**Kick-off: small tethered inspection ROV**

A regional water authority is tendering for small underwater robots, so that two-person crews can look at dam faces, intakes, tunnels and harbour walls without divers. We'll bid with a battery-powered, tethered camera vehicle and plan 100 a year.

**Use**
- Fresh and sea water to 150 m, IP68, with silt and weed. It will bump into concrete.
- It must float slightly in both waters, so that it comes up if power fails, and stay upright.
- At least 25 N of thrust ahead and 25 N vertically. It must back out the way it came and turn on the spot.
- The forward view must swing 40 degrees up, down and to each side while the vehicle holds still. A fixed view aft is enough.
- At least 1,000 lm of light ahead.
- Three hours on a charge at a mean load of 65 W. The supply is 14.8 V, like our other vehicles.

**Handling**
- It must fit a carrying case 500 x 330 x 280 mm inside and weigh at most 8.5 kg in air.
- Crews hoist it by hand or hook, and may recover it by the tether. Lifting point and tether attachment must each bear 980 N.
- A thruster or a battery must be changeable on site with hand tools.

**Interfaces**
The authority keeps its 7 mm neutral tethers and control cases. The tether's bulkhead connector is six-pin, M12 x 1, with a 14 mm shank. It carries data, a 12 V stop loop and 17 V, 3 A for charging.

**Money**
The tender is scored on price. Making cost should stay under EUR 4,000 each, with tooling paid off within the first 200 vehicles.

**Means**
We have sheet-metal, machining (turned work up to 300 mm long), plastics, assembly and pressure-test shops. Outside, we can call on foundries, moulders, forges, extruders, platers, cable makers and board assemblers.

## Design

**What 150 m and 980 N ask**

At 150 m the water presses with 1.5 MPa. Every dry room must stand that for three hours, and every lead between rooms is a possible leak. The other hard load is 980 N, upward on the lifting point and aft on the tether's attachment. Standing weight is only 75 N. The third demand is a balance: a vehicle of 7.7 kg needs about 7.5 litres of displacement, with its mass hanging below its buoyancy.

**A machined PVC hull, because of the price**

Moulded shells would need several large tools, and 200 vehicles can't carry them. An aluminium hull would be stiffer, but every arm and boss on it would need welding or its own seals, then protection against salt. I choose PVC-U tube, plate and rod: it machines quickly, doesn't corrode and joins with solvent cement.

The hull is 105 mm outside with an 8 mm wall. Hoop stress at depth is 2 x 1.5 x 52.5² / (52.5² - 44.5²) = 10.7 MPa, against a yield near 45. Collapse decides the wall: 2E/(1 - ν²) x (t/D)³ with E = 3,000 MPa and a mean diameter of 97 gives 3.9 MPa. Creep will eat some of that, and holes and the pockets for arms and boss, which leave 4 mm of wall, raise the local stress. That needs a sum of its own, and a pressure test must confirm it. The hull is 298 long, which our lathe takes. The battery tubes are 392, over its 300, so the shop must settle how to cut their seal bores.

**Batteries low, in tubes of their own**

One longer hull could hold everything. But the two 50 mm battery tubes displace 1.66 litres, and a 105 mm hull would need another 190 mm to replace them. That breaks the 500 mm limit.

With the packs in the hull and the tubes as empty floats, each tube would push up from below and tend to roll the vehicle over. With pack, brass and caps inside, a tube weighs about 1.1 kg against 0.85 kg displaced, so it works as a keel. The tubes lie 93 mm below the hull's axis. I estimate the centre of mass 9 mm under that of buoyancy at sea.

Sea water lifts 7.52 litres about 0.19 kg more than fresh water does. Four brass rods, 178 g together, make up for it and come out for fresh water. An 8 mm brass rod stays under each pack.

Two packs of 14.8 V and 7 Ah hold 207 Wh.

**Four thrusters, no pitch control**

Two thrusters at the stern drive and steer. Two upright ones beside the hull set the depth. A single vertical thruster amidships would cut through the hull and its electronics; six thrusters would control pitch too, but add half again to the costliest assembly. Four it is.

The stern axes stand 94 mm off centre. A 67 mm duct then clears the dome's retaining ring by about 4 mm and the side plate by 2.5. The upright pair leans out 16 degrees, which costs 4 per cent of its lift.

Each 57 mm propeller should give about 15 N at 4,150 rpm, to be tested. It takes 0.12 N m and the seals 0.02, which matches the motor's rated 0.14. At 400 rpm/V and 0.35 ohm, 5.8 A needs 4,150/400 + 5.8 x 0.35 = 12.4 V, so a part-discharged pack still drives it.

A flooded motor would need no shaft seals, but silt would grind in its 0.4 mm air gap. I keep the motor dry behind two lip seals with grease between them. Depth pushes the 6 mm journal inward with 42 N; with thrust that makes 57 N, light work for a 688 ball bearing. The aluminium seal carrier holds seals, bearings and stator in line and passes the winding's 12 W to the water.

The propellers are investment cast in A356, from one die for each hand. Four hundred a year justify two small dies, where milling whole blades from bar wouldn't pay. Their sections are lenses with two fine edges, since they work both ways.

**A view that moves behind a dome**

Turning the vehicle to aim a camera stirs up silt, so the bow camera pans and tilts inside the dome. Two micro servos do it dry, with no seals. The camera link weighs about 25 g; at 30 mm that is under 0.01 N m, against 0.07 rated. Both axes move 45 degrees each way. The stern camera is fixed.

The domes are bought acrylic ports. Each seals on a turned seat and is kept on by a threaded acetal ring. Two 600 lm lamps flank the hull's bow end.

**Leads that weed can't catch**

Outside cables snag and each needs a gland. Here the motor leads run through the arms and the lamp leads through fairings, in sleeves cemented into each wall and potted. The battery leads lie free in open sleeves, so they can be renewed, and one vacuum test covers hull and tubes. Eight leak probes watch the pods, the battery tubes and the hull, which has two; the lamps have none.

**Handle, saddles and guard frame**

The handle is a half ring of PVC, 20 mm deep and 10 thick. As a two-hinged arch it sees 0.182 x 980 N x 68 mm = 12.1 N m at the crown, about 22 MPa with the effect of the curve. That is half of yield. It locks into two saddles cemented to the hull, and the cross rods' studs pin it.

The tether's grip ties to the after saddle. Its cement covers about 970 mm², so 980 N means 1.0 MPa in shear, with peeling on top. The handle ties it to the forward saddle.

The side plates are 15 mm polypropylene, which floats. It won't take solvent cement, so they are screwed to acetal rods above and 1.5 mm stainless straps below. A window in each lets water reach the thrusters and gives room to the upright ducts, which lean 4 mm past the plate's inner face.

**Putting it together and opening it again**

The PVC structure is cemented first and its joints are blended with filler. Thrusters are built on the bench, plugged into their pods and vacuum-tested. Boards, stern seat and stern camera form one module that slides into the hull; the camera head closes the bow. Rods and plates follow, then the packs.

To change a thruster, undo one M3 screw, draw it out and unplug it. An upright one needs its side plate off first. A pack comes out of its tube once the after cap, held by one M3 screw, is off.

**Check against the brief**

- Size: met, 480 x 290 x 250.5 mm over plates and handle, for a case of 500 x 330 x 280; 270.5 high with the deeper plates asked for below.
- Mass: 7.7 kg by the weight sum, which leaves 0.8 kg for the deeper plates and guards asked for below; to be summed again with them.
- 150 m and IP68: to be tested.
- Floating and upright: to be tested in a pool. The estimate is some 43 g of lift at sea and 33 g in fresh water. If the displacement proves low, 0.4 kg of brass can come out at sea, at some cost in stability. In fresh water the sea rods are out already and only 0.25 kg is left, so a displacement 4 per cent low would sink it there unless a float is added. At 150 m, pressure shrinks hull and tubes by about 18 ml, which leaves some 25 g at sea and 15 g in fresh water. Floating side plates only 450 mm long would lift 23 and 18 g less, and with them it would sink at that depth in fresh water.
- Thrust: to be tested; about 30 N ahead and 2 x 15 x cos 16° = 29 N vertically. Reversing and turning are provided for.
- View: met, 45 degrees each way for the 40 asked, and a fixed view aft.
- Light: to be tested. The LEDs are rated at 1,200 lm together, but reflectors and glasses take a share, and the margin is only a sixth. If they take more, brighter LEDs must go in.
- Run time: to be tested; 207/65 = 3.2 h with new packs at their full rating. Cold water or age can take it below three hours. Must three hours hold for worn packs in cold water too, or may crews carry a second pair?
- 980 N on handle and saddle: to be proof-loaded; the after saddle's cement is the doubtful place, and its peel stress must be calculated first.
- Changes on site: met with hand tools; a vacuum test should follow each change.
- Tether, stop loop and charging: met; the six-pin M12 x 1 socket, with the 14 mm shank asked for, has a pair of leads for each.
- Bumps: to be tested from the side, where the plates stand outside everything else, and head-on against a flat wall; missed from below, where the battery tubes lie bare, and head-on against a corner or post. Plates 450 mm long would end level with the dome tips, and a flat wall would touch both. At 480 they lead by 240 - 225 = 15 mm. With the bow 17 degrees down the domes gain 5 mm on the plates' rounded ends, which leaves 15 x cos 17° - 5 = 9 mm. A corner or post can still strike a dome between the plates, so a guard must cross both ends too.
- Silt, weed and salt: to be tested. Weed can enter the open ducts, and silt wears the seals. Where aluminium thruster parts meet stainless steel, coats and insulation have to be specified before release.
- Cost: not costed. Cemented stock PVC, four thrusters and only small casting dies serve it. Before we bid, a priced parts list must show under EUR 4,000 each, with tooling paid off within 200 vehicles.

Two more weaknesses stay open. With about 0.67 N m of righting moment, 30 N of thrust only 5 mm above the line of drag tips the bow down 13 degrees; I expect 14 to 17 at full ahead. The thrust is ramped and the camera tilts to compensate. And the battery tubes clear flat ground by only 1.6 mm, so on rubble they touch first. A crack there floods lithium cells, which can burn, and through the open sleeves the hull: the side plates must reach 20 mm lower and carry a guard beneath the tubes. That need is missed. At full ahead, some 1.2 m/s, I expect such a guard to drag about 1 N, 130 mm below the thrust. This adds 0.13 N m to the 0.15 that already tips the bow, and 0.28 against 0.67 N m makes 25 degrees at sea; against the 0.52 N m of fresh water it makes 33. Guards, ballast and line of thrust must therefore be worked out together, and the mass with them.

The model that follows has neither the deeper plates nor the guards, and they hold up its release.

design.py (build123d, millimetres) builds the pieces and their assembly, and ends with product, the parts list, where each made piece names the folder of its shop programs. Its other words: bodies: what moves as one, the first standing still; joins: how the copies of a body hold; joints: a tree, each at 0 in the pose drawn; flexible: thin and springy; cables: drawn only; order: each copy with the way it comes from, and how far; show: about six seconds of the product at work; yearly: how many are made in a year; spec: the ratings, loads, sizes and flows of such a product; drives: what moves each axis; balances: it walks, flies, swims or balances. Part 1 of 3:

FILE: design.py
"""Small inspection ROV: a PVC pressure hull with a dome at each end, four ducted thrusters, two battery tubes and a guard frame.

x runs to starboard, y to the bow, z up.
"""
from math import cos, radians, sin, sqrt, tan

from build123d import *


SIDES = (-1, 1)  # port then starboard, or stern then bow
BOND = 0.05  # line of solvent cement
CLEAR = {2: 2.2, 2.5: 2.7, 3: 3.4, 5: 5.5}  # clearance holes
PITCH = {2: 0.4, 2.5: 0.45, 3: 0.5, 4: 0.7, 5: 0.8}  # ISO 261 coarse

# Hull
HULL_Z, HULL_D = 120, 105
HULL_END = 149  # the lathe takes 300, so the dome seats' black necks fill the last 3 up to the rings
HULL_BORE, SEAT_BORE, SEAT_DEPTH = 89, 90, 19
POCKET_R = 48.5  # floor of the pockets for arms and boss, from the axis
ARM_SLEEVE, KEEL_SLEEVE, LAMP_SLEEVE = (16, 14, 10), (18, 16, 12), (9, 8, 3)  # body, neck and bore; each neck's hole passes its leads' plugs
SLEEVE_R, KEEL_SLEEVE_END, LAMP_SLEEVE_END = 44, 90, 57  # their ends, from the axis
DOWEL_D, DOWEL_L, DOWEL_HOLE, DOWEL_DEPTH, LOBE_DOWEL_Y = 3, 6, 3.1, 4, 129
PHASE_LEAD, BATTERY_LEAD, LAMP_LEAD, PROBE_LEAD, LEAD_GAP, PROBE_ASIDE = 1.8, 2.8, 1.2, 1.2, 0.2, 3  # phases 0.75 mm2, batteries 1.5 mm2
SENSOR_Y, SENSOR_THREAD, SENSOR_SPOT, SENSOR_R = (-50, -22, 22, 50), 10, 18, 51.5  # M10 x 1 ports under the hull
PORT_PITCH, PORT_SHANK, SOCKET_SHANK = 1, 10, 14
SOCKET_Y, SOCKET_THREAD, BOSS_D, BOSS_TOP = -96, 12, 32, 55.5
BOSS_NECK, BOSS_FOOT = 20, 42.5
BOSS_RIM, BLEND_R, BLEND_GAP = 2, 4, 0.02
SADDLE_BLEND, SADDLE_BLEND_AT, KEEL_BLEND = (2, 44), 28, (3, 52)  # radius and arc; degrees from the crown
TIE_Y, LEAD_CLIP, TIE_Z, TIE_BORE, CORD_EYE = -114, (8, 10, 5), 35.5, 4.6, (2.5, 2.5)  # grip of the stop and charge leads under the crown
SACHET, SACHET_Y = (28, 36, 8), 104  # desiccant under the crown, inside the bow mouth

# Dome seats, domes and rings; z runs outward from the hull's end
RING_D, RING_FROM, RING_TO, RING_THREAD, RING_PITCH = 116, 3, 23, 110, 1.5
DOME_R, DOME_CENTRE = 47, 29
DOME_WALL, DOME_FLANGE_D, DOME_FLANGE = 4, 107, 5.5
DOME_BORE = 2 * (DOME_R - DOME_WALL)
SEAT_FACE, SEAT_NECK, SEAT_SPIGOT, SEAT_INSIDE, SEAT_LIP_D, SEAT_LIP = 14, 5, 18, 81.5, 69, 7
SEAT_GROOVES, SEAT_CORD, SEAT_NOSE, SEAT_MOUTH, SEAT_UNDERCUT, DOME_GROOVE, DOME_CORD = (-4.5, -10), 2.5, 21, 79, 11, 17, 2
SEAT_SCREW_R, SEAT_SCREWS, SEAT_SCREW_Z, JACK_THREAD, BULKHEAD_SCREW_R = 48.75, 6, 8, 6, 38.5
GROOVE_WIDTH, SQUEEZE = {1.5: 2, 2: 2.65, 2.5: 3.15}, {1.5: 0.2, 2: 0.2, 2.5: 0.14}  # by cord, after ISO 3601-2; all O-rings go in with silicone grease

# Guard frame
WIDTH, LENGTH, PLATE_T, PLATE_H = 290, 480, 15, 205  # the plates lead the dome tips by 15 at each end
INSIDE = WIDTH / 2 - PLATE_T
PLATE_EDGE = [(LENGTH / 2, 0, 75), (LENGTH / 2, 130, 150), (195, PLATE_H, 60)]  # y, z, corner radius
PLATE_WINDOW = [(112, 80, 30), (172, 34, 25), (201, 66, 40), (201, 125, 120), (163, 180, 45)]
PLATE_SLOT = [(140, 25, 8), (100, 52, 25)]
ROD_D, ROD_Y, ROD_Z = 10, 67, 190
ROD_THREAD_DEPTH, STUD_L = 17, 65
SADDLE_T, SADDLE_W, SADDLE_HOLE, SADDLE_HOLE_AT = 10, 36, 4.5, (12, 61)
SADDLE_FLANK = [(43, 32), (34, 51), (SADDLE_W / 2, 64)]
HANDLE_T, HANDLE_R, HANDLE_INNER_R, HANDLE_EDGE = 10, 78, 58, 2
HALVING_Z, HALVING_GAP, HALVING_R = 182, 2, 1.6  # halving joint of handle and saddles
STRAP_W, STRAP_T, STRAP_Y, STRAP_TOP, STRAP_BEND, BOLT_Z, BOLT_SPAN = 35, 1.5, 92, 73, 2, 63, 17
TAB_W, TAB_TOP, TAB_RELIEF, KEEL_BOLT = 60, 66.5, 2, (16, 61)  # the straps' tabs, bolted to the keel cradles

# Battery tubes
TUBE_D, TUBE_END, TUBE_ANGLE, TUBE_REACH = 50, 196, 31, 109
TUBE_WALL = 4.6  # PVC-U pipe 50 x 4.6, SDR 11
TUBE_SEAL, TUBE_ENTRY, TUBE_ENTRY_L, TUBE_LEAD_IN = 42, 43.6, 8.5, 2  # the wider entry lets the O-rings pass the screw hole
TUBE_MOUTH, PRY_ANGLE, PRY_W, PRY_DEPTH = 44.8, 45, 6, 1.5
TUBE_BORE = TUBE_D - 2 * TUBE_WALL
TUBE_X, TUBE_Z = TUBE_REACH * sin(radians(TUBE_ANGLE)), HULL_Z - TUBE_REACH * cos(radians(TUBE_ANGLE))
STRAP_Z = TUBE_Z + TUBE_D / 2
KEEL_END, KEEL_FLANK = 125, 11
KEEL_T, KEEL_BOTTOM, KEEL_ARCH, KEEL_NOTCH = 25, -80, (18, -66, 30), 109
KEEL_Y = KEEL_END - KEEL_T / 2
CAP_R, CAP_HOLE, CAP_HOLE_Z = 24.5, 4, 9
CAP_SPIGOT, CAP_GROOVES, CAP_CORD, CAP_SCREW_Z = 23, (-13.5, -18.5), 2.5, -6
CAP_POCKET, CAP_STEP, CAP_WELL, CAP_FLOOR, CAP_PLAY, CAP_SCREW_DEPTH, TRIM_SCREW_DEPTH = 30, -10, 18, 10, 0.15, 8, 8.5
TRIM_D, TRIM_T, FOAM_T, PACK, COLLAR_Y, SPACER_D, SPACER_WALL = 16, 5, 8, (38, 276, 19), 85, 16, 1.2
BALLAST_D, BALLAST_Z, SEA_ROD_D, SEA_ROD_AT = 8, -16, 4.5, (9, -15)
FOAM_SQUEEZE, LEAD_WAY_Z, BUFFER_VENT_R = 2, 12, 14
PROBE_SOCKET, PROBE_SOCKET_X = (6, 4.5, 9), 12.5  # on the pack's after end
BALLAST_END = TUBE_END - CAP_SPIGOT - FOAM_T
PACK_Y = BALLAST_END + FOAM_SQUEEZE - PACK[1] / 2  # forward of the middle, against the weight of the stern thrusters
PACK_FROM = PACK_Y - PACK[1] / 2
PACK_SPACER_L = TUBE_END + CAP_FLOOR + PACK_FROM

# Thrusters; z runs from the duct's inlet to its outlet, x toward the hull
STERN_X, STERN_Y, LIFT_OFFSET, CANT, ARM_Z, ARM_D = 94, -105, 82, 16, -41, 35
SLEEVE_OFFSET, SLEEVE_IN_POD = 6, 16  # from the axes of arm and pod
SLEEVE_Z, MOTOR_POTTING = ARM_Z - SLEEVE_OFFSET, LIFT_OFFSET - SLEEVE_IN_POD - SLEEVE_R
DUCT_L, DUCT_IN_D, DUCT_OUT_D, DUCT_SEAT_D, DUCT_EXIT_D = 50, 67, 63, 63.2, 61
STRUT_Z, STRUT_D, STRUT_FOOT_D, STRUT_ANGLES, STRUT_END_R = 5.5, 4.5, 6, (-15, 105, 225), 31.4
STRUT_SEAT_R, STRUT_THREAD, DUCT_SCREW_L = 9.5, 7, 8
DUCT_SCREW_R, DUCT_BAND = 33.3, 9
POD_D, POD_END, POD_MOUTH = 44, -67, -3
POD_BORE, POD_ENTRY, POD_STEP, POD_FLOOR, POD_SCREW_Z, POD_SCREW_R = 36, 37.4, -11, -61, -8, 21.7
CARRIER_D, CARRIER_WAIST, CARRIER_NOSE_D, CARRIER_NOSE = 40, 32, 18, 21
CARRIER_LAND, CARRIER_TAIL_D, CARRIER_GROOVES, CARRIER_CORD, POD_THREAD = -23, 33, (-15, -19.5), 2, 5.8
CORE_D, CORE_R, CORE_TO, CORE_ANGLES = 4.5, 11.5, 1, (30, 60, 90, 120, 150)  # holes that lighten the carrier, to each side
TEST_THREAD, TEST_SPOT, TEST_Z, TEST_PLUG_L = 4, 7.5, 9, 6  # vacuum port of a pod, under the carrier's nose
SEAL_D, SEAL_W, SEAL_Z, SHIM_T, CLIP_T = 13, 4, 9.5, 1, 1
CLIP_GROOVE, CLIP_SLOT = {13: 13.6, 16: 16.8}, 1.1  # by bore, to DIN 472
CLIP_WALL, CLIP_GAP = {13: 1.4, 16: 1.65}, 3.5  # constant-section rings for those grooves
CLIP_Z = SEAL_Z + 2 * SEAL_W + SHIM_T
BEARING_BORE, BEARING_D, BEARING_W, BEARING_Z, BEARING_SHOULDER = 8, 16, 5, (-3.5, -12.5), 14  # 688 bearings to ISO 15
BEARING_GAP = BEARING_Z[0] - BEARING_Z[1] - BEARING_W
BEARING_SPACER_L = BEARING_GAP - 0.2
BEARING_SEAT, ROTOR_SEAT, SEAL_FIT = 8.005, 6.98, 0.1  # k5 under the inner rings, a slip fit for the bonded rotor, and the seals' oversize
SHAFT_D, SHAFT_TO, SHAFT_COLLAR, SHAFT_NECK, JOURNAL_D, JOURNAL_TO, PIN_Z, PIN_D = 5, 41, 9.6, 7.8, 6, 19.5, 23, 2
MOTOR_D, MOTOR_L, MOTOR_Z, ROTOR_D, ROTOR_BORE, AIR_GAP, WINDING_D, WINDING_H = 30, 20, -18, 18, 7, 0.4, 28, 2.5
STATOR_NOTCH = 3
MOTOR_END, WINDING_ROOM_Z, SHAFT_WAY = MOTOR_Z - MOTOR_L, MOTOR_Z + WINDING_H + 0.5, JOURNAL_D + 0.5
PLUG, PLUG_NOSE, PLUG_L, PLUG_PITCH = (13, 5.2), (11, 3.6), 6, 3.5  # MR30 three-pole plug
MOTOR_PLUG_Z = MOTOR_END - WINDING_H - 4
HUB_D, HUB_FROM, HUB_TO, HUB_SCREW_Z = 10, 21.7, 46, 43.2
HUB_BORE = 5.1  # with room for the coat that insulates it from the shaft
PROP_PITCH = 45  # with the seals it takes the motor's rated torque at full thrust
PROP_R, PROP_RAKE, BLADE_Z, BLADES, FIRST_BLADE_AT = 28.5, 10, 43.8, 3, -20
BLADE_SWEEP, BLADE_FULLNESS = 93, 3.2  # degrees from edge to edge at the hub, and the power by which they fall to the tip
BLADE_ROOT_R, BLADE_ROOT_T, BLADE_TIP_T, BLADE_EDGE_T, BLADE_CORNER = 4.5, 3.5, 0.6, 0.4, 1.5
BLADE_STOCK, BLADE_BLEND_R = 0.8, 5.5  # cast onto the face so that the edges fill, and milled off down to a blend at the hub
BLADE_CUTS, BLADE_CORNER_AT = (0, 6, 14, 26, 40, 54, 66, 76, 83, 88, 90.5, 92), 3  # degrees from the trailing edge

# Lamps; z runs forward from the lobe's face
LAMP_X, LOBE_R, LOBE_FROM, LOBE_TO = 76.5, 17.5, 123, 148
FAIRING_X, FAIRING_H, FAIRING_FROM, FAIRING_EDGE, FAIRING_CORNER = 77, 15, 23, 4, 6
FAIRING_MIDDLE = (FAIRING_FROM + FAIRING_CORNER + LOBE_FROM) / 2
CHANNEL_W, CHANNEL_X, LAMP_WIRE_Y, LAMP_WIRE_OFFSET, LED_WIRE_HOLE, LED_TERMINAL = 7, 72.5, 100, 6, 3, (3, 4.4, 2)
LOBE_HOLE, LOBE_HOLE_OFFSET = LAMP_SLEEVE[0] + 1, 8  # passes the lamp's plug and its potted sleeve
FAIRING_CELLS = range(34, LAMP_WIRE_Y - 10, 13)  # air cells, for lift
BEZEL_D, BEZEL_TOP, BEZEL_BORE, BEZEL_STEP_D, BEZEL_HOLE_R, BEZEL_HOLES = 30, 3, 19, 22.8, 13, 2
LAMP_D, LAMP_L, LAMP_THREAD, GLASS_D, GLASS_T, GLASS_Z, LED_ROOM, LED_Z, LAMP_GROOVE, LAMP_CORD = 28, 20, 24, 21, 6, -12, 17, -17, -9.5, 1.5

# Equipment tray and boards; heights from the hull's axis
BULKHEAD_D, BULKHEAD_T, BULKHEAD_Y = 86, 3, HULL_END - SEAT_SPIGOT
CORD_D, CORD_HOLE, CORD_Z = 1.5, 3, 19  # the tray's check cord
TRAY_W, TRAY_T, TRAY_Z, TRAY_END, TRAY_FLANGE_TOP, TRAY_SCREW = 74, 2, -20, 123, -3, (26, -9)
TRAY_FROM = BULKHEAD_T - BULKHEAD_Y
TRAY_NECK, TRAY_NECK_TO = 66, -22  # the battery leads rise beside it
SHOE_X, SHOE_Y = (27, 36), (14, 106)
BOARD_T, BOARD_Z, STANDOFF_D = 1.6, TRAY_Z + 6, 4.2
BOARDS = {"power": (-75, 66, 90), "link": (40, 58, 36), "control": (93, 66, 58)}  # y, width, length
BOARD_INSET, BOARD_CORNER = 4, 2
ESC_Y, ESC_X, ESC, PAD_T, CLAMP_X = -10, (-21, 21, -7, 7), (13, 28, 5.2), 1, 32
ESC_SOCKET_Y = 11
POWER_PLUGS = {"battery": [(-19, -38), (19, -38)], "controller": [(-18, 40), (18, 40), (-6, 40), (6, 40)], "lamp": [(-28, 29), (28, 29)],
               "enable": [(-28, -30)], "charge": [(0, -40)], "link": [(-28, 17)], "control": [(28, 17)]}
CONTROL_PLUGS = {"controller": [(-18, -24), (18, -24), (-6, -24), (6, -24)], "power": [(28, -14)], "link": [(-28, -13)], "depth": [(-28, -1)],
                 "temperature": [(28, -1)], "leak": [(s * x, 25) for x in (21, 15, 9, 3) for s in SIDES], "servo": [(-28, 13), (28, 13)]}
PROBE, PROBE_Y, POD_PROBE_Z = (6, 4, 0.6), 116, MOTOR_END - 4

# Cameras
CAMERA_W, CAMERA_HOLES, CAMERA_REACH, LENS_L, MASK_D = 38, 34, 23, 13, 74
PAN_Y, TILT_Y, PAN_Z, TILT_X, SHEET, SPACER_L, PILLAR_L, MASK_T = 171, 177, 16.5, 10.5, 2, 1.5, 55, 1
SERVO_FROM, SERVO_TO, SERVO_W, SERVO_H, SERVO_LUG_Z, SERVO_HOLES, HORN_Z, HORN_HOLE = -4.5, 19, 8, 17, -4, (-6.75, 21.25), 4.5, 5
SERVO_MID, SERVO_L = (SERVO_FROM + SERVO_TO) / 2, SERVO_TO - SERVO_FROM
CAMERA_SOCKET = (0, -9, -3)  # behind the board
BRACKET_W, BRACKET_FOOT, BRACKET_SCREW = 36, 5, (11, 10)

UP = (Align.CENTER, Align.CENTER, Align.MIN)
DOWN = (Align.CENTER, Align.CENTER, Align.MAX)


# ---------------------------------------------------------------- sketches and features that pieces share

def polar(radius, angle):
    return radius * cos(radians(angle)), radius * sin(radians(angle))


def outline(corners, plane=Plane.XY):
    """A closed sketch through corners (u, v) or (u, v, radius)."""
    with BuildSketch(plane, mode=Mode.PRIVATE) as sketch:
        with BuildLine():
            Polyline([c[:2] for c in corners], close=True)
        make_face()
        for u, v, radius in (c for c in corners if len(c) == 3):
            fillet(sketch.vertices().sort_by_distance((u, v, 0))[0], radius)
    return sketch.sketch


def both_ways(half):
    """Corners of one half, followed by their mirror images."""
    return half + [(-c[0], *c[1:]) for c in reversed(half)]


def section(*corners):
    """Half section of a round piece through corners (diameter, z) or (diameter, z, radius)."""
    return outline([(c[0] / 2, *c[1:]) for c in corners], Plane.XZ)


def gland(cord):
    """Height of a squeezed O-ring."""
    return cord * (1 - SQUEEZE[cord])


def seal_root(bore, cord):
    return bore - 2 * gland(cord)


def grooves(places, land, root, cord):
    """Corners of O-ring grooves, from the lowest up."""
    half = GROOVE_WIDTH[cord] / 2
    return [c for z in sorted(places) for c in ((land, z - half), (root, z - half), (root, z + half), (land, z + half))]


def radial(angle, radius, z=0):
    """A place on a round piece, looking outward."""
    return Location(Plane((*polar(radius, angle), z), x_dir=(0, 0, 1), z_dir=(*polar(1, angle), 0)))


def on_hull(angle, radius, y):
    """A place round the hull's axis, looking outward; the angle runs from the keel toward starboard."""
    down, across = polar(1, angle)
    return Location(Plane((radius * across, y, -radius * down), x_dir=(0, 1, 0), z_dir=(across, 0, -down)))


def on_wall(across, width):
    """How far from the axis a flat strip of that width lies in a bore."""
    return sqrt(across ** 2 - width ** 2) / 2


def bore(d, depth):
    """A flat-bottomed hole below each current location."""
    Cylinder(d / 2, depth, align=DOWN, mode=Mode.SUBTRACT)


def recess(d, height):
    """A pocket whose floor is each current location."""
    Cylinder(d / 2, height, align=UP, mode=Mode.SUBTRACT)


def tap_drill_depth(d, depth):
    return depth + 2 * PITCH[d]


def tapped(d, depth):
    """Cutter for a blind thread with its drill point."""
    core, drilled = d - PITCH[d], tap_drill_depth(d, depth)
    with BuildPart(mode=Mode.PRIVATE) as cutter:
        revolve(section((0, 0), (d, 0), (d, -depth), (core, -depth), (core, -drilled), (0, -drilled - 0.3 * core)), Axis.Z)
    return cutter.part


def countersunk(d, head, depth):
    """Cutter for a clearance hole whose 90 degree seat takes a head that ends at z = 0."""
    with BuildPart(mode=Mode.PRIVATE) as cutter:
        revolve(section((0, 1), (head + 2, 1), (CLEAR[d], (CLEAR[d] - head) / 2), (CLEAR[d], -depth), (0, -depth)), Axis.Z)
    return cutter.part


def dowel_hole():
    """Half of a dowel's room, to each side of each current location."""
    Cylinder(DOWEL_HOLE / 2, 2 * DOWEL_DEPTH, mode=Mode.SUBTRACT)


def board_holes(name):
    _, width, length = BOARDS[name]
    return [(s * (width / 2 - BOARD_INSET), t * (length / 2 - BOARD_INSET)) for t in SIDES for s in SIDES]


ARM_PORTS = [(s * 90, STERN_Y - ARM_Z) for s in SIDES] + [(s * (90 - CANT), 0) for s in SIDES]  # angle from the keel, y
ARMS = [on_hull(angle, 0, y) * Rot(0, 0, turn) for (angle, y), turn in zip(ARM_PORTS, (0, 0, 90, -90))]  # x runs to the pod's closed end
KEEL_PORTS = [(s * TUBE_ANGLE, t * KEEL_Y) for s in SIDES for t in SIDES]
DOWELS = [(180, s * ROD_Y) for s in SIDES] + [(s * 90, LOBE_DOWEL_Y) for s in SIDES]
LAMP_PORTS = [(s * 90, LAMP_WIRE_Y) for s in SIDES]
KEEL_BOLTS = both_ways([(KEEL_BOLT[0], KEEL_BOLT[1] - HULL_Z)])
FRAME_SCREWS = [(s * ROD_Y, ROD_Z) for s in SIDES] + [(s * STRAP_Y + t * BOLT_SPAN / 2, BOLT_Z) for s in SIDES for t in SIDES]
STANDOFFS = [(x, BOARDS[name][0] + y) for name in BOARDS for x, y in board_holes(name)] + [(s * CLAMP_X, ESC_Y) for s in SIDES]
CAMERA_SCREWS = [(s * CAMERA_HOLES / 2, t * CAMERA_HOLES / 2) for t in SIDES for s in SIDES]
SEAT_SCREW_PLACES = [polar(SEAT_SCREW_R, 360 * k / SEAT_SCREWS) for k in range(SEAT_SCREWS)]
JACK_PLACES = [(0, s * SEAT_SCREW_R) for s in SIDES]
BULKHEAD_SCREWS = [polar(BULKHEAD_SCREW_R, 45 + 90 * k) for k in range(4)]
CORE_PLACES, TEST_PORT = [polar(CORE_R, s * angle) for s in SIDES for angle in CORE_ANGLES], Pos(0, -CORE_R, TEST_Z)


# ---------------------------------------------------------------- hull

def make_hull():
    end = [(HULL_BORE, HULL_END - SEAT_DEPTH - 1), (SEAT_BORE, HULL_END - SEAT_DEPTH), (SEAT_BORE, HULL_END - 1.5), (SEAT_BORE + 1.2, HULL_END), (HULL_D, HULL_END)]
    with BuildPart() as hull:
        revolve(outline([(d / 2, y) for d, y in end] + [(d / 2, -y) for d, y in reversed(end)]), Axis.Y)
        with Locations([at * Pos(0, 0, POCKET_R) for at in ARMS]):
            recess(ARM_D, 5)
            with Locations((SLEEVE_OFFSET, 0)):
                bore(ARM_SLEEVE[1], 8)
        with Locations(on_hull(180, POCKET_R, SOCKET_Y)):
            recess(BOSS_D, 5)
            bore(BOSS_NECK, 8)
        with Locations([on_hull(angle, HULL_D / 2, y) for angle, y in KEEL_PORTS]):  # ways to the battery tubes
            bore(KEEL_SLEEVE[1], 12)
        with Locations([on_hull(angle, HULL_D / 2, y) for angle, y in LAMP_PORTS]):  # lamp leads
            bore(LAMP_SLEEVE[1], 12)
        with Locations([on_hull(angle, HULL_D / 2, y) for angle, y in DOWELS]):  # for saddles and lamp lobes
            dowel_hole()
        with Locations([on_hull(0, SENSOR_R, y) for y in SENSOR_Y]):
            recess(SENSOR_SPOT, 3)
            bore(SENSOR_THREAD, 10)
        with Locations([Rot(-90 * s, 0, 0) * Pos(x, y, HULL_END) for s in SIDES for x, y in SEAT_SCREW_PLACES]):
            add(tapped(3, 9), mode=Mode.SUBTRACT)
    return hull.part


def make_dome_seat():
    """Its nose centres the dome and seals in the dome's bore."""
    spigot, nose = SEAT_BORE - 0.1, DOME_BORE - 0.2
    with BuildPart() as seat:
        revolve(section((SEAT_LIP_D, -SEAT_SPIGOT), (spigot - 1.2, -SEAT_SPIGOT), (spigot, 1.5 - SEAT_SPIGOT),
                        *grooves(SEAT_GROOVES, spigot, seal_root(SEAT_BORE, SEAT_CORD), SEAT_CORD),
                        (spigot, 0), (HULL_D, 0), (HULL_D, SEAT_NECK), (RING_THREAD - 2, SEAT_NECK), (RING_THREAD, SEAT_NECK + 1),
                        (RING_THREAD, SEAT_FACE - 1), (RING_THREAD - 2, SEAT_FACE), (nose, SEAT_FACE),
                        *grooves([DOME_GROOVE], nose, seal_root(DOME_BORE, DOME_CORD), DOME_CORD), (nose, SEAT_NOSE - 1), (nose - 0.8, SEAT_NOSE),
                        (SEAT_MOUTH + 4, SEAT_NOSE), (SEAT_MOUTH, SEAT_NOSE - 3), (SEAT_MOUTH, SEAT_UNDERCUT), (SEAT_INSIDE, SEAT_UNDERCUT),
                        (SEAT_INSIDE, SEAT_LIP - SEAT_SPIGOT), (SEAT_LIP_D, SEAT_LIP - SEAT_SPIGOT)), Axis.Z)
        with Locations([(x, y, SEAT_SCREW_Z) for x, y in SEAT_SCREW_PLACES]):
            recess(6, SEAT_FACE)
            bore(CLEAR[3], SEAT_SCREW_Z)
        with Locations([(x, y, JACK_THREAD) for x, y in JACK_PLACES]):  # two of its screws jack it out of the hull here
            recess(6, SEAT_FACE)
            bore(3, JACK_THREAD)
        with Locations([(x, y, -SEAT_SPIGOT) for x, y in BULKHEAD_SCREWS]):
            recess(3, SEAT_LIP)
    return seat.part


def make_dome():
    inner, shoulder = DOME_R - DOME_WALL, SEAT_FACE + DOME_FLANGE
    with BuildPart() as dome:
        with BuildSketch(Plane.XZ):
            with BuildLine():
                Polyline((inner, DOME_CENTRE), (inner, SEAT_FACE + 1.2), (inner + 0.6, SEAT_FACE), (DOME_FLANGE_D / 2, SEAT_FACE),
                         (DOME_FLANGE_D / 2, shoulder), (DOME_R, shoulder), (DOME_R, DOME_CENTRE))
                CenterArc((0, DOME_CENTRE), DOME_R, 0, 90)
                CenterArc((0, DOME_CENTRE), inner, 0, 90)
                Line((0, DOME_CENTRE + inner), (0, DOME_CENTRE + DOME_R))
            make_face()
        revolve(axis=Axis.Z)
    return dome.part


def make_retaining_ring():
    lip, mouth, relief = SEAT_FACE + DOME_FLANGE, 2 * DOME_R + 0.4, RING_THREAD + 0.4
    with BuildPart() as ring:
        revolve(section((RING_THREAD, RING_FROM), (RING_D - 1.6, RING_FROM), (RING_D, RING_FROM + 0.8), (RING_D, RING_TO - 0.8), (RING_D - 1.6, RING_TO),
                        (mouth + 1, RING_TO), (mouth, RING_TO - 0.5), (mouth, lip + 0.5), (mouth + 1, lip), (relief, lip), (relief, lip - 3), (RING_THREAD, lip - 3)), Axis.Z)
    return ring.part


def make_socket_boss():
    outside, neck, hole = BOSS_D - 2 * BOND, BOSS_NECK - 2 * BOND, SOCKET_THREAD
    with BuildPart() as boss:
        revolve(section((hole, BOSS_FOOT), (neck - 1, BOSS_FOOT), (neck, BOSS_FOOT + 0.5), (neck, POCKET_R), (outside, POCKET_R),
                        (outside, BOSS_TOP, BOSS_RIM), (hole, BOSS_TOP)), Axis.Z)
    return boss.part


def sleeve(sizes, shoulder, end):
    """Cemented into a socket in each wall that it passes, it seals the lead way and dowels the pieces; z runs from the hull's axis"""
    body, neck, hole = sizes[0] - 2 * BOND, sizes[1] - 2 * BOND, sizes[2]
    with BuildPart() as piece:
        revolve(section((hole, SLEEVE_R), (neck - 0.8, SLEEVE_R), (neck, SLEEVE_R + 0.4), (neck, shoulder), (body, shoulder),
                        (body, end - 0.5), (body - 1, end), (hole, end)), Axis.Z)
    return piece.part


def make_stern_sleeve():
    return sleeve(ARM_SLEEVE, POCKET_R, STERN_X - SLEEVE_IN_POD)


def make_lift_sleeve():
    return sleeve(ARM_SLEEVE, POCKET_R, LIFT_OFFSET - SLEEVE_IN_POD)


def make_keel_sleeve():
    """Left open: the battery tubes share the hull's air, vacuum test and relief valve, and their leads can be drawn out."""
    return sleeve(KEEL_SLEEVE, HULL_D / 2, KEEL_SLEEVE_END)


def make_lamp_sleeve():
    return sleeve(LAMP_SLEEVE, HULL_D / 2, LAMP_SLEEVE_END)


def make_blend(barrel_d):
    """The fillet of filler round an arm that stands along z on a barrel, which lies along x."""
    with BuildPart() as filler:
        Cylinder(barrel_d / 2, 2 * ARM_D, rotation=(0, 90, 0))
        Cylinder(ARM_D / 2 - BOND, barrel_d, align=UP)
        fillet(filler.edges().filter_by(GeomType.BSPLINE), BLEND_R)
        Cylinder(barrel_d / 2 + BLEND_GAP, 3 * ARM_D, rotation=(0, 90, 0), mode=Mode.SUBTRACT)
        recess(ARM_D - 2 * BOND + 2 * BLEND_GAP, 2 * barrel_d)
    return filler.part


def make_boss_blend():
    with BuildPart() as filler:
        revolve(section((BOSS_D, BOSS_TOP - BOSS_RIM), (BOSS_D + 2, BOSS_TOP - BOSS_RIM - 1.5, BLEND_R), (BOSS_D + 12, POCKET_R - 2), (BOSS_D, POCKET_R - 2)), Axis.Z)
        Cylinder(HULL_D / 2 + BLEND_GAP, 2 * BOSS_D, rotation=(0, 90, 0), mode=Mode.SUBTRACT)
    return filler.part


def make_fairing_blend():
    """Along one flank of a lamp fairing; z looks away from the hull's axis."""
    flank, across = FAIRING_H / 2, FAIRING_H / 2 + BLEND_R
    height = sqrt((HULL_D / 2 + BLEND_R) ** 2 - across ** 2)
    with BuildPart() as filler:
        with BuildSketch(Plane.XZ):
            add(outline([(flank, height * flank / across), (across, height), (flank, height)]))
            Circle(HULL_D / 2, mode=Mode.SUBTRACT)
            with Locations((across, height)):
                Circle(BLEND_R - BOND, mode=Mode.SUBTRACT)
        extrude(amount=LOBE_FROM - FAIRING_MIDDLE, both=True)
    return filler.part


def make_foot_blend(barrel_d, radius, arc):
    """Along the foot of a plate whose face is z = 0, on a barrel round z; its middle lies on x."""
    foot, reach = barrel_d / 2, radius + BOND
    with BuildPart() as filler:
        with BuildSketch(Plane.XZ.rotated((0, 0, -arc / 2))):
            add(outline([(foot, 0), (foot + reach, 0), (foot + reach, reach), (foot, reach)]))
            with Locations((foot + reach, reach)):
                Circle(radius, mode=Mode.SUBTRACT)
        revolve(axis=Axis.Z, revolution_arc=arc)
    return filler.part


# ---------------------------------------------------------------- frame

def make_side_plate():
    with BuildPart() as plate:
        extrude(outline(both_ways(PLATE_EDGE)), PLATE_T, dir=(0, 0, 1))
        for opening in (PLATE_WINDOW, PLATE_SLOT):
            extrude(outline(both_ways(opening)), PLATE_T, dir=(0, 0, 1), mode=Mode.SUBTRACT)
        with Locations([(y, z, PLATE_T) for y, z in FRAME_SCREWS]):  # sunk heads
            add(countersunk(5, 11.2, PLATE_T), mode=Mode.SUBTRACT)
    return plate.part


def make_cross_rod():
    length = INSIDE - SADDLE_W / 2
    with BuildPart() as rod:
        Cylinder(ROD_D / 2, length, align=UP)
        chamfer(rod.edges().filter_by(GeomType.CIRCLE), 0.3)
        with Locations(Pos(0, 0, length), Rot(180, 0, 0)):
            add(tapped(5, ROD_THREAD_DEPTH), mode=Mode.SUBTRACT)
    return rod.part


def make_saddle():
    top, floor, slot = ROD_Z + ROD_D / 2 - HULL_Z, HALVING_Z - HALVING_GAP / 2 - HULL_Z, HANDLE_T / 2 + BOND
    with BuildPart() as saddle:
        with BuildSketch() as shape:
            with BuildLine():
                ThreePointArc(*SADDLE_FLANK)
                Polyline(SADDLE_FLANK[-1], (SADDLE_W / 2, top), (slot, top), (slot, floor), (0, floor), (0, 0), SADDLE_FLANK[0])
            make_face()
            fillet([shape.vertices().sort_by_distance((*at, 0))[0] for at in (SADDLE_FLANK[-1], (slot, floor))], HALVING_R)
            mirror(about=Plane.YZ)
            Circle(HULL_D / 2 + BOND, mode=Mode.SUBTRACT)
            with Locations(both_ways([SADDLE_HOLE_AT])):
                Circle(SADDLE_HOLE / 2, mode=Mode.SUBTRACT)
        extrude(amount=SADDLE_T / 2, both=True)
        with Locations((0, ROD_Z - HULL_Z)):
            Cylinder(CLEAR[5] / 2, SADDLE_W, rotation=(0, 90, 0), mode=Mode.SUBTRACT)
        with Locations(radial(90, HULL_D / 2)):
            dowel_hole()
    return saddle.part


def make_handle():
    """A half ring that stands on the hull's crown; it is cemented into the saddles, and the rods' studs pin it."""
    crown = HULL_Z + HULL_D / 2
    with BuildPart() as handle:
        with BuildSketch():
            Circle(HANDLE_R)
            Circle(HANDLE_INNER_R, mode=Mode.SUBTRACT)
            Rectangle(2 * HANDLE_R, HANDLE_R, align=(Align.CENTER, Align.MAX), mode=Mode.SUBTRACT)
        extrude(amount=HANDLE_T / 2, both=True)
        fillet(handle.edges().filter_by(GeomType.CIRCLE), HANDLE_EDGE)
        with BuildSketch():
            with GridLocations(2 * ROD_Y, 0, 2, 1):
                RectangleRounded(SADDLE_T + 2 * BOND, 2 * (HALVING_Z - crown) + HALVING_GAP, HALVING_R)
        extrude(amount=HANDLE_T / 2, both=True, mode=Mode.SUBTRACT)
        with Locations(both_ways([(ROD_Y, ROD_Z - crown)])):
            Cylinder(CLEAR[5] / 2, HANDLE_T, mode=Mode.SUBTRACT)
    return handle.part


def make_strap():
    """Its tab stands toward +y."""
    top, tab_top, face = STRAP_TOP - STRAP_Z, TAB_TOP - STRAP_Z, KEEL_Y - KEEL_T / 2 - STRAP_Y
    root = face - STRAP_BEND - 2 * STRAP_T
    with BuildPart() as strap:
        extrude(outline(both_ways([(INSIDE, 0, STRAP_BEND + STRAP_T), (INSIDE, top), (INSIDE - STRAP_T, top), (INSIDE - STRAP_T, STRAP_T, STRAP_BEND)]), Plane.XZ),
                STRAP_W / 2, both=True)
        fillet(strap.edges().filter_by(Axis.X).group_by(Axis.Z)[-1], 3)
        with Locations([(0, s * BOLT_SPAN / 2, BOLT_Z - STRAP_Z) for s in SIDES]):
            Cylinder(CLEAR[5] / 2, WIDTH, rotation=(0, 90, 0), mode=Mode.SUBTRACT)
        with Locations((0, root)):
            Box(TAB_W + 2 * TAB_RELIEF, STRAP_W, STRAP_T, align=(Align.CENTER, Align.MIN, Align.MIN), mode=Mode.SUBTRACT)
        with Locations((0, face - 0.5)):  # passes the cradle's legs
            Box(KEEL_NOTCH, STRAP_W, STRAP_T, align=(Align.CENTER, Align.MIN, Align.MIN), mode=Mode.SUBTRACT)
        extrude(outline([(root, 0), (face, 0, STRAP_BEND + STRAP_T), (face, tab_top), (face - STRAP_T, tab_top), (face - STRAP_T, STRAP_T, STRAP_BEND),
                         (root, STRAP_T)], Plane.YZ), TAB_W / 2, both=True)
        with Locations([(x, face, HULL_Z + z - STRAP_Z) for x, z in KEEL_BOLTS]):
            Cylinder(CLEAR[5] / 2, 4 * STRAP_T, rotation=(90, 0, 0), mode=Mode.SUBTRACT)
    return strap.part


# ---------------------------------------------------------------- battery tubes

def make_keel_cradle():
    """Joins both tubes and a strap to the hull; a sleeve runs through each leg."""
    along, across = Vector(polar(1, TUBE_ANGLE - 90)), Vector(polar(KEEL_FLANK, TUBE_ANGLE))
    flank = [tuple(along * reach + across)[:2] for reach in (TUBE_REACH - 12, HULL_D / 4)]
    with BuildPart() as cradle:
        extrude(outline(both_ways([KEEL_ARCH, (TUBE_X - 20, KEEL_BOTTOM), (TUBE_X, TUBE_Z - HULL_Z), *flank])), KEEL_T / 2, both=True)
        Cylinder(HULL_D / 2 + BOND, KEEL_T, mode=Mode.SUBTRACT)
        with Locations(both_ways([(TUBE_X, TUBE_Z - HULL_Z)])):
            Cylinder(TUBE_D / 2 + BOND, KEEL_T, mode=Mode.SUBTRACT)
        with Locations([radial(s * TUBE_ANGLE - 90, TUBE_REACH) for s in SIDES]):
            bore(KEEL_SLEEVE[0], TUBE_REACH)
        with Locations(KEEL_BOLTS):
            Cylinder(CLEAR[5] / 2, KEEL_T, mode=Mode.SUBTRACT)
    return cradle.part


def make_battery_tube():
    """Along y; its z looks at the hull's axis."""
    mouth = [(0, 0), (TUBE_MOUTH, 0), (TUBE_ENTRY, TUBE_LEAD_IN), (TUBE_ENTRY, TUBE_ENTRY_L), (TUBE_SEAL, TUBE_ENTRY_L + TUBE_LEAD_IN),
             (TUBE_SEAL, CAP_SPIGOT + 1), (0, CAP_SPIGOT + 1)]
    with BuildPart() as tube:
        with BuildSketch(Plane.XZ):
            Circle(TUBE_D / 2)
            Circle(TUBE_BORE / 2, mode=Mode.SUBTRACT)
        extrude(amount=TUBE_END, both=True)
        for s in SIDES:
            revolve(outline([(d / 2, s * (TUBE_END - depth)) for d, depth in mouth]), Axis.Y, mode=Mode.SUBTRACT)
        with Locations([(0, s * KEEL_Y, TUBE_D / 2) for s in SIDES]):
            bore(KEEL_SLEEVE[0], 10)
        with Locations([on_hull(PRY_ANGLE, TUBE_D / 2, s * TUBE_END) for s in SIDES]):  # notches to prise the caps out
            Box(2 * PRY_DEPTH, PRY_W, 2 * TUBE_WALL, mode=Mode.SUBTRACT)
        with Locations([on_hull(0, TUBE_D / 2 - 0.3, s * (TUBE_END + CAP_SCREW_Z)) for s in SIDES]):  # the caps' screws
            add(countersunk(3, 6.72, 6), mode=Mode.SUBTRACT)
    return tube.part


def cap_holes():
    """Two holes for the pin spanner that twists the cap out."""
    reach = sqrt(CAP_R ** 2 - CAP_HOLE_Z ** 2)
    return [Location(Plane((s * reach, 0, CAP_HOLE_Z), z_dir=(s * reach, 0, CAP_HOLE_Z))) for s in SIDES]


def make_tube_cap():
    spigot, entry = TUBE_SEAL - CAP_PLAY, TUBE_ENTRY - CAP_PLAY
    with BuildPart() as cap:
        Sphere(CAP_R, arc_size1=0, align=UP)
        revolve(section((CAP_POCKET, -CAP_SPIGOT), (spigot - 1.5, -CAP_SPIGOT), (spigot, 1.5 - CAP_SPIGOT),
                        *grooves(CAP_GROOVES, spigot, seal_root(TUBE_SEAL, CAP_CORD), CAP_CORD), (spigot, -TUBE_ENTRY_L - 1),
                        (entry, -TUBE_ENTRY_L), (entry, 0), (CAP_WELL, 0), (CAP_WELL, CAP_STEP), (CAP_POCKET, CAP_STEP)), Axis.Z)
        recess(CAP_WELL, CAP_FLOOR)
        with Locations(cap_holes()):
            bore(CAP_HOLE, 4)
        with Locations(radial(0, entry / 2, CAP_SCREW_Z)):
            add(tapped(3, CAP_SCREW_DEPTH), mode=Mode.SUBTRACT)
        with Locations(Pos(0, 0, CAP_FLOOR) * Rot(180, 0, 0)):
            add(tapped(5, TRIM_SCREW_DEPTH), mode=Mode.SUBTRACT)
    return cap.part


def make_trim_weight():
    """Its length is settled by a trial in the pool, so that the vehicle floats level"""
    with BuildPart() as weight:
        Cylinder(TRIM_D / 2, TRIM_T, align=UP)
        chamfer(weight.edges().filter_by(GeomType.CIRCLE), 0.5)
        recess(CLEAR[5], TRIM_T)
    return weight.part


def make_ballast_rod():
    """The keel, shortened as the pool trim asks: it stays under its pack in all waters, and its after end carries the tube's leak probe"""
    with BuildPart() as rod:
        Cylinder(BALLAST_D / 2, BALLAST_END - PACK_FROM, align=UP)
    return rod.part


def make_sea_ballast_rod():
    """Four make up for the greater lift of sea water, two for brackish water"""
    with BuildPart() as rod:
        Cylinder(SEA_ROD_D / 2, 2 * BALLAST_END)
    return rod.part


def make_pack_collar():
    """Holds the pack level, with the ballast plumb under it; leak water passes beneath the rods."""
    with BuildPart() as collar:
        with BuildSketch():
            Circle(TUBE_BORE / 2 + 0.3)
            SlotOverall(PACK[0] - 0.6, PACK[2] - 0.6, mode=Mode.SUBTRACT)
            for d, places in ((BALLAST_D, [(0, BALLAST_Z)]), (SEA_ROD_D, both_ways([SEA_ROD_AT]))):
                with Locations(places):
                    Circle(d / 2 - 0.3, mode=Mode.SUBTRACT)
                    Rectangle(d - 2, BALLAST_D, align=(Align.CENTER, Align.MAX), mode=Mode.SUBTRACT)
            with Locations((0, LEAD_WAY_Z)):  # passes sleeves, leads and air
                Rectangle(TUBE_D, TUBE_D, align=(Align.CENTER, Align.MIN), mode=Mode.SUBTRACT)
        extrude(amount=FOAM_T)
    return collar.part


def make_pack_buffer():
    with BuildPart() as buffer:
        Cylinder(TUBE_BORE / 2 + 0.3, FOAM_T, align=UP)
        recess(SPACER_D - 0.6, FOAM_T)
        with Locations((-BUFFER_VENT_R, 0)):  # lets the vacuum test reach the cap's seals
            recess(6, FOAM_T)
    return buffer.part


def make_pack_spacer():
    """Presses the pack into the bow buffer, and stands out of the open tube as its grip."""
    with BuildPart() as spacer:
        with BuildSketch():
            Circle(SPACER_D / 2)
            Circle(SPACER_D / 2 - SPACER_WALL, mode=Mode.SUBTRACT)
        extrude(amount=PACK_SPACER_L)
    return spacer.part


# ---------------------------------------------------------------- thrusters

def arm(reach):
    """Stands in its pocket in the hull, and is hollowed to the pod, whose axis lies at reach. The sleeve, off its axis, clocks it."""
    with BuildPart() as piece:
        revolve(section((0, POCKET_R), (ARM_D - 0.7, POCKET_R), (ARM_D - 2 * BOND, POCKET_R + 0.3), (ARM_D - 2 * BOND, reach), (0, reach)), Axis.Z)
        with Locations((SLEEVE_OFFSET, 0)):
            recess(ARM_SLEEVE[0], reach)
        with Locations((0, 0, reach)):
            Cylinder(POD_D / 2 + BOND, 2 * ARM_D, rotation=(0, 90, 0), mode=Mode.SUBTRACT)
    return piece.part


def make_stern_arm():
    return arm(STERN_X)


def make_lift_arm():
    return arm(LIFT_OFFSET)


def make_motor_pod():
    with BuildPart() as pod:
        revolve(section((0, POD_END), (POD_D, POD_END, 5), (POD_D, POD_MOUTH, 1), (POD_ENTRY + 0.8, POD_MOUTH), (POD_ENTRY, POD_MOUTH - 0.4),
                        (POD_ENTRY, POD_STEP), (POD_BORE, POD_STEP - 2), (POD_BORE, POD_FLOOR), (0, POD_FLOOR)), Axis.Z)
        with Locations(radial(0, POD_D / 2, SLEEVE_Z)):
            bore(ARM_SLEEVE[0], 8)
        with Locations(radial(180, POD_SCREW_R, POD_SCREW_Z)):
            add(countersunk(3, 6.72, 6), mode=Mode.SUBTRACT)
    return pod.part


def make_seal_carrier():
    """Holds seals, bearings and stator in line, and takes the motor's heat to the water."""
    spigot, entry, floor, seat = POD_BORE - 0.1, POD_ENTRY - 0.1, BEARING_Z[0] + BEARING_W, MOTOR_D + BOND
    room = WINDING_D + 0.6
    with BuildPart() as carrier:
        revolve(section((0, MOTOR_END), (CARRIER_TAIL_D - 0.8, MOTOR_END), (CARRIER_TAIL_D, MOTOR_END + 0.8), (CARRIER_TAIL_D, CARRIER_LAND - 1.5),
                        (spigot, CARRIER_LAND + 1), *grooves(CARRIER_GROOVES, spigot, seal_root(POD_BORE, CARRIER_CORD), CARRIER_CORD),
                        (spigot, POD_STEP - 0.5), (entry, POD_STEP + 0.3), (entry, POD_MOUTH), (CARRIER_D, POD_MOUTH), (CARRIER_D, POD_MOUTH + 1.5),
                        (CARRIER_WAIST, STRUT_Z - 3.5), (CARRIER_WAIST, STRUT_Z + 3.5), (CARRIER_NOSE_D, CARRIER_NOSE), (0, CARRIER_NOSE)), Axis.Z)
        revolve(section((0, MOTOR_END), (seat + 0.6, MOTOR_END), (seat, MOTOR_END + 0.5), (seat, MOTOR_Z), (room, MOTOR_Z), (room, WINDING_ROOM_Z),
                        (BEARING_D + 0.4, WINDING_ROOM_Z), (BEARING_D, WINDING_ROOM_Z + 0.3), (BEARING_D, floor), (BEARING_SHOULDER, floor), (BEARING_SHOULDER, floor + 0.5),
                        (SHAFT_WAY, floor + 0.5), (SHAFT_WAY, SEAL_Z), (SEAL_D, SEAL_Z), (SEAL_D, CARRIER_NOSE - 0.5), (SEAL_D + 0.5, CARRIER_NOSE), (0, CARRIER_NOSE)),
                Axis.Z, mode=Mode.SUBTRACT)
        for z, across in ((CLIP_Z, SEAL_D), (BEARING_Z[1] - CLIP_SLOT, BEARING_D)):
            with Locations((0, 0, z)):
                recess(CLIP_GROOVE[across], CLIP_SLOT)
        with Locations([radial(angle, STRUT_SEAT_R, STRUT_Z) for angle in STRUT_ANGLES]):
            recess(STRUT_D + 2 * BOND, CARRIER_WAIST / 2)
        with Locations([radial(angle, entry / 2, POD_SCREW_Z) for angle in (0, 180)]):  # it fits the pod either way round; the spare hole is filled with sealant
            add(tapped(3, POD_THREAD), mode=Mode.SUBTRACT)
        with Locations([(x, y, CORE_TO) for x, y in CORE_PLACES]):
            bore(CORE_D, CORE_TO - WINDING_ROOM_Z)
        with Locations(TEST_PORT):
            recess(TEST_SPOT, CARRIER_NOSE)
            bore(TEST_THREAD, TEST_Z - CORE_TO)
    return carrier.part


def make_bearing_spacer():
    """Stands between the outer rings, which slide into the carrier. Never longer than the shaft's collar, it can't force them apart"""
    with BuildPart() as spacer:
        with BuildSketch():
            Circle(BEARING_D / 2 - 0.05)
            Circle(BEARING_SHOULDER / 2, mode=Mode.SUBTRACT)
        extrude(amount=BEARING_SPACER_L)
    return spacer.part


def make_propeller_shaft():
    """It steps down to both ends, so that no bearing touches the seals' journal and no seal the pin's hole."""
    collar_from, collar_to, seat_to = BEARING_Z[1] + BEARING_W, BEARING_Z[0], BEARING_Z[0] + BEARING_W
    with BuildPart() as shaft:
        revolve(section((0, MOTOR_END), (ROTOR_BORE - 0.6, MOTOR_END), (ROTOR_SEAT, MOTOR_END + 0.6), (ROTOR_SEAT, MOTOR_Z), (SHAFT_NECK, MOTOR_Z),
                        (SHAFT_NECK, BEARING_Z[1] - 0.5), (BEARING_SEAT, BEARING_Z[1]), (BEARING_SEAT, collar_from), (SHAFT_COLLAR, collar_from),
                        (SHAFT_COLLAR, collar_to), (BEARING_SEAT, collar_to), (BEARING_SEAT, seat_to - 0.5), (BEARING_BORE - 0.6, seat_to), (JOURNAL_D, seat_to),
                        (JOURNAL_D, JOURNAL_TO), (SHAFT_D, CARRIER_NOSE), (SHAFT_D, SHAFT_TO - 0.6), (SHAFT_D - 0.6, SHAFT_TO), (0, SHAFT_TO)), Axis.Z)
        with Locations((0, 0, SHAFT_TO)):
            add(tapped(2.5, 6.6), mode=Mode.SUBTRACT)
        with Locations(radial(0, SHAFT_D, PIN_Z)):
            bore(PIN_D, 2 * SHAFT_D)
    return shaft.part


def blade_height(radius, angle):
    """The blade's middle surface: a raked helicoid that falls from the trailing edge."""
    return BLADE_Z - PROP_PITCH * angle / 360 + (radius - HUB_D / 2) * tan(radians(PROP_RAKE))


def blade_sweep(radius):
    """Degrees from the trailing edge to the leading edge."""
    return BLADE_SWEEP * (1 - (radius / PROP_R) ** BLADE_FULLNESS)


def blade_reach(angle):
    """The radius of the leading edge."""
    return PROP_R * (1 - angle / BLADE_SWEEP) ** (1 / BLADE_FULLNESS)


def blade_skin(side, radius, angle, cast=False):
    """Height of the back (side -1) or the face (1). At each radius the section is a lens with two fine edges, since the thruster works both ways."""
    chord = angle / blade_sweep(radius) if angle else 0
    greatest = BLADE_ROOT_T + (BLADE_TIP_T - BLADE_ROOT_T) * (radius - BLADE_ROOT_R) / (PROP_R - BLADE_ROOT_R)
    thickness = BLADE_EDGE_T + (greatest - BLADE_EDGE_T) * 4 * chord * (1 - chord)
    stock = BLADE_STOCK * max(1 if cast else 0, (BLADE_BLEND_R / radius) ** 4)
    return blade_height(radius, angle) + side * thickness / 2 + stock * (side > 0)

def make_left_propeller(cast=False):
    with BuildPart() as blade:
        for angle in BLADE_CUTS:
            radii = [BLADE_ROOT_R + (blade_reach(angle) - BLADE_ROOT_R) * (1 - cos(radians(step))) / 2 for step in range(0, 181, 18)]
            with BuildSketch(Plane.XZ.rotated((0, 0, angle))):
                with BuildLine():
                    back, face = (Spline([(r, blade_skin(s, r, angle, cast)) for r in radii]) for s in SIDES)
                    Line(back @ 0, face @ 0)
                    Line(back @ 1, face @ 1)
                make_face()
        loft()
        with BuildSketch():
            with Locations(polar(blade_reach(BLADE_CORNER_AT) - BLADE_CORNER, BLADE_CORNER_AT)):
                Rectangle(2 * BLADE_CORNER, 2 * BLADE_CORNER, align=(Align.MIN, Align.MAX))
                Circle(BLADE_CORNER, mode=Mode.SUBTRACT)
        extrude(amount=2 * BLADE_Z, mode=Mode.SUBTRACT)
    with BuildPart() as propeller:
        revolve(section((0, HUB_FROM), (HUB_D, HUB_FROM), (HUB_D, HUB_TO, 0.5), (0, HUB_TO)), Axis.Z)
        with PolarLocations(0, BLADES, start_angle=FIRST_BLADE_AT):
            add(blade.part)
        with Locations((0, 0, SHAFT_TO)):
            bore(HUB_BORE, SHAFT_TO)
            recess(CLEAR[2.5], HUB_TO)
        with Locations((0, 0, HUB_SCREW_Z)):
            recess(5, HUB_TO)
        with Locations((0, 0, PIN_Z + PIN_D / 2 + 0.4)):  # slot for the drive pin
            Box(HUB_D, PIN_D + 0.4, 5, align=DOWN, mode=Mode.SUBTRACT)
    return propeller.part


def make_right_propeller():
    left = make_left_propeller()
    with BuildPart() as propeller:
        mirror(left, about=Plane.XZ)
    return propeller.part


def make_duct():
    with BuildPart() as duct:
        revolve(section((DUCT_SEAT_D, 0, 1), (DUCT_IN_D, 0, 0.6), (DUCT_IN_D, DUCT_BAND), (DUCT_OUT_D, DUCT_L), (DUCT_EXIT_D, DUCT_L), (DUCT_SEAT_D, DUCT_BAND)), Axis.Z)
        with Locations([radial(angle, DUCT_SCREW_R, STRUT_Z) * Rot(0, 0, 45) for angle in STRUT_ANGLES]):
            add(countersunk(3, 5.5, 4), mode=Mode.SUBTRACT)
    return duct.part


def make_duct_strut():
    """Its full shank is bonded into the carrier, and the duct shuts it in."""
    length = STRUT_END_R - STRUT_SEAT_R
    with BuildPart() as strut:
        revolve(section((0, 0), (STRUT_D - 1, 0), (STRUT_D, 0.5), (STRUT_D, length - 10), (STRUT_FOOT_D, length - 3.5), (STRUT_FOOT_D, length - 0.5),
                        (STRUT_FOOT_D - 1, length), (0, length)), Axis.Z)
        with Locations((0, 0, length)):
            add(tapped(3, STRUT_THREAD), mode=Mode.SUBTRACT)
    return strut.part


# ---------------------------------------------------------------- lamps

def make_lamp_lobe():
    """The lamp's axis is z; the hull lies toward -x."""
    with BuildPart() as lobe:
        with BuildSketch():
            Circle(LOBE_R)
            Rectangle(LAMP_X, 2 * LOBE_R, align=(Align.MAX, Align.CENTER))
            with Locations((-LAMP_X, 0)):
                Circle(HULL_D / 2 + BOND, mode=Mode.SUBTRACT)
        extrude(amount=LOBE_FROM - LOBE_TO)
        bore(LAMP_D, LAMP_L)
        with Locations((-LOBE_HOLE_OFFSET, 0)):
            bore(LOBE_HOLE, LOBE_TO - LOBE_FROM)
        with Locations(radial(180, LAMP_X - HULL_D / 2, LOBE_DOWEL_Y - LOBE_TO)):
            dowel_hole()
    return lobe.part


def make_lamp_fairing():
    """Covers the lamp's lead on its way into the hull; z looks away from the hull's axis."""
    with BuildPart() as fairing:
        extrude(outline(both_ways([(FAIRING_H / 2, FAIRING_FROM, FAIRING_CORNER), (FAIRING_H / 2, LOBE_FROM)])), FAIRING_X, dir=(0, 0, 1))
        fillet(fairing.edges().group_by(Axis.Z)[-1].sort_by(Axis.Y)[:-1], FAIRING_EDGE)
        Cylinder(HULL_D / 2 + BOND, LENGTH, rotation=(90, 0, 0), mode=Mode.SUBTRACT)
        with BuildSketch():
            SlotCenterPoint((0, LOBE_FROM), (0, LAMP_WIRE_Y), CHANNEL_W)
        extrude(amount=CHANNEL_X, mode=Mode.SUBTRACT)
        with Locations((0, LAMP_WIRE_Y, LAMP_SLEEVE_END + 1), *[(0, y, CHANNEL_X) for y in FAIRING_CELLS]):  # the sleeve's socket, and the cells
            bore(LAMP_SLEEVE[0], CHANNEL_X)
    return fairing.part


def make_lamp_body():
    outside, seat, relief, step = LAMP_D - 2 * BOND, GLASS_D + 0.1, LAMP_THREAD + 0.3, GLASS_Z + GLASS_T - 1
    with BuildPart() as body:
        revolve(section((0, LED_Z), (LED_ROOM, LED_Z), (LED_ROOM, GLASS_Z), (seat, GLASS_Z),
                        *grooves([LAMP_GROOVE], seat, GLASS_D + 2 * gland(LAMP_CORD), LAMP_CORD),
                        (seat, step), (relief, step), (relief, step + 2), (LAMP_THREAD, step + 2), (LAMP_THREAD, 0),
                        (outside, 0), (outside, 0.5 - LAMP_L), (outside - 1, -LAMP_L), (0, -LAMP_L)), Axis.Z)
        with Locations((-LAMP_WIRE_OFFSET, 0, LED_Z)):
            bore(LED_WIRE_HOLE, LAMP_L)
    return body.part


def make_lamp_bezel():
    nose, root, gap = GLASS_Z + GLASS_T, LAMP_THREAD - 1.4, 0.3
    with BuildPart() as bezel:
        revolve(section((BEZEL_BORE, nose), (root, nose), (LAMP_THREAD, nose + 0.7), (LAMP_THREAD, gap - 1.6), (root, gap - 1.6), (root, gap), (BEZEL_D, gap),
                        (BEZEL_D, BEZEL_TOP - 0.5), (BEZEL_D - 1, BEZEL_TOP), (BEZEL_STEP_D, BEZEL_TOP), (BEZEL_STEP_D, BEZEL_TOP - 1),
                        (BEZEL_BORE + 2, BEZEL_TOP - 1), (BEZEL_BORE, gap)), Axis.Z)
        with Locations((0, 0, BEZEL_TOP)):
            with PolarLocations(BEZEL_HOLE_R, BEZEL_HOLES):
                bore(1.5, 1.5)
    return bezel.part


# ---------------------------------------------------------------- tray and camera head

STERN_WINDOWS = [(0, 3, 36, 20), (0, -29, 32, 14)]  # x, z, length, width
BOW_WINDOWS = [(0, -14, 44, 24), (0, 28, 20, 8)]


def bulkhead(windows, holes):
    """Seen from astern; its z looks aft. holes: their places by diameter."""
    with BuildPart() as plate:
        with BuildSketch():
            Circle(BULKHEAD_D / 2)
            with Locations(BULKHEAD_SCREWS):
                Circle(CLEAR[3] / 2, mode=Mode.SUBTRACT)
            for x, z, length, width in windows:
                with Locations((x, z)):
                    SlotOverall(length, width, mode=Mode.SUBTRACT)
            for d, places in holes.items():
                with Locations(places):
                    Circle(d / 2, mode=Mode.SUBTRACT)
        extrude(amount=BULKHEAD_T)
    return plate.part


def make_stern_bulkhead():
    return bulkhead(STERN_WINDOWS, {CLEAR[3]: both_ways([TRAY_SCREW]), 2: CAMERA_SCREWS, CORD_HOLE: [(0, CORD_Z)]})


def make_bow_bulkhead():
    return bulkhead(BOW_WINDOWS, {3: both_ways([BRACKET_SCREW])})


def angle_section(corner, ends, t, plane):
    """A sheet bent once at a radius of its thickness: from the outside corner, its legs run to u = ends[0] and v = ends[1]."""
    (u, v), (end_u, end_v) = corner, ends
    inner_u, inner_v = u + (t if end_u > u else -t), v + (t if end_v > v else -t)
    return outline([(u, v, 2 * t), (end_u, v), (end_u, inner_v), (inner_u, inner_v, t), (inner_u, end_v), (u, end_v)], plane)


def servo_seat(plane):
    """The window and the two M2 threads for a servo whose shaft stands on the plane's origin."""
    with BuildSketch(plane, mode=Mode.PRIVATE) as seat:
        with Locations((SERVO_MID, 0)):
            RectangleRounded(SERVO_L + 0.4, SERVO_W + 0.4, 0.5)
        with Locations([(x, 0) for x in SERVO_HOLES]):
            Circle(1)
    return seat.sketch


def make_tray():
    with BuildPart() as tray:
        extrude(angle_section((TRAY_FROM, TRAY_Z - TRAY_T), (TRAY_END, TRAY_FLANGE_TOP), TRAY_T, Plane.YZ), TRAY_NECK / 2, both=True)
        with BuildSketch(Plane.XY.offset(TRAY_Z)):
            with Locations((0, TRAY_END)):
                RectangleRounded(TRAY_W, TRAY_END - TRAY_NECK_TO, 3, align=(Align.CENTER, Align.MAX))
        extrude(amount=-TRAY_T)
        with BuildSketch(Plane.XY.offset(TRAY_Z)):
            with Locations(STANDOFFS):
                Circle(STANDOFF_D / 2)
            for y, width, length in BOARDS.values():
                with Locations((0, y)):
                    RectangleRounded(width - 22, length - 14, 5)
        extrude(amount=-TRAY_T, mode=Mode.SUBTRACT)
        with BuildSketch(Plane.XZ.offset(-TRAY_FROM)):
            with Locations(both_ways([TRAY_SCREW])):
                Circle(STANDOFF_D / 2)
        extrude(amount=-TRAY_T, mode=Mode.SUBTRACT)
    return tray.part


def make_tray_shoe():
    """Bears the tray on the hull's raw bore, whatever its size within the tube's tolerance."""
    with BuildPart() as shoe:
        with BuildSketch():
            with Locations((SHOE_X[0], TRAY_Z - TRAY_T)):
                Rectangle(SHOE_X[1] - SHOE_X[0], HULL_BORE / 2, align=(Align.MIN, Align.MAX))
            Circle(HULL_BORE / 2 + 0.3, mode=Mode.INTERSECT)
        extrude(amount=FOAM_T)
    return shoe.part
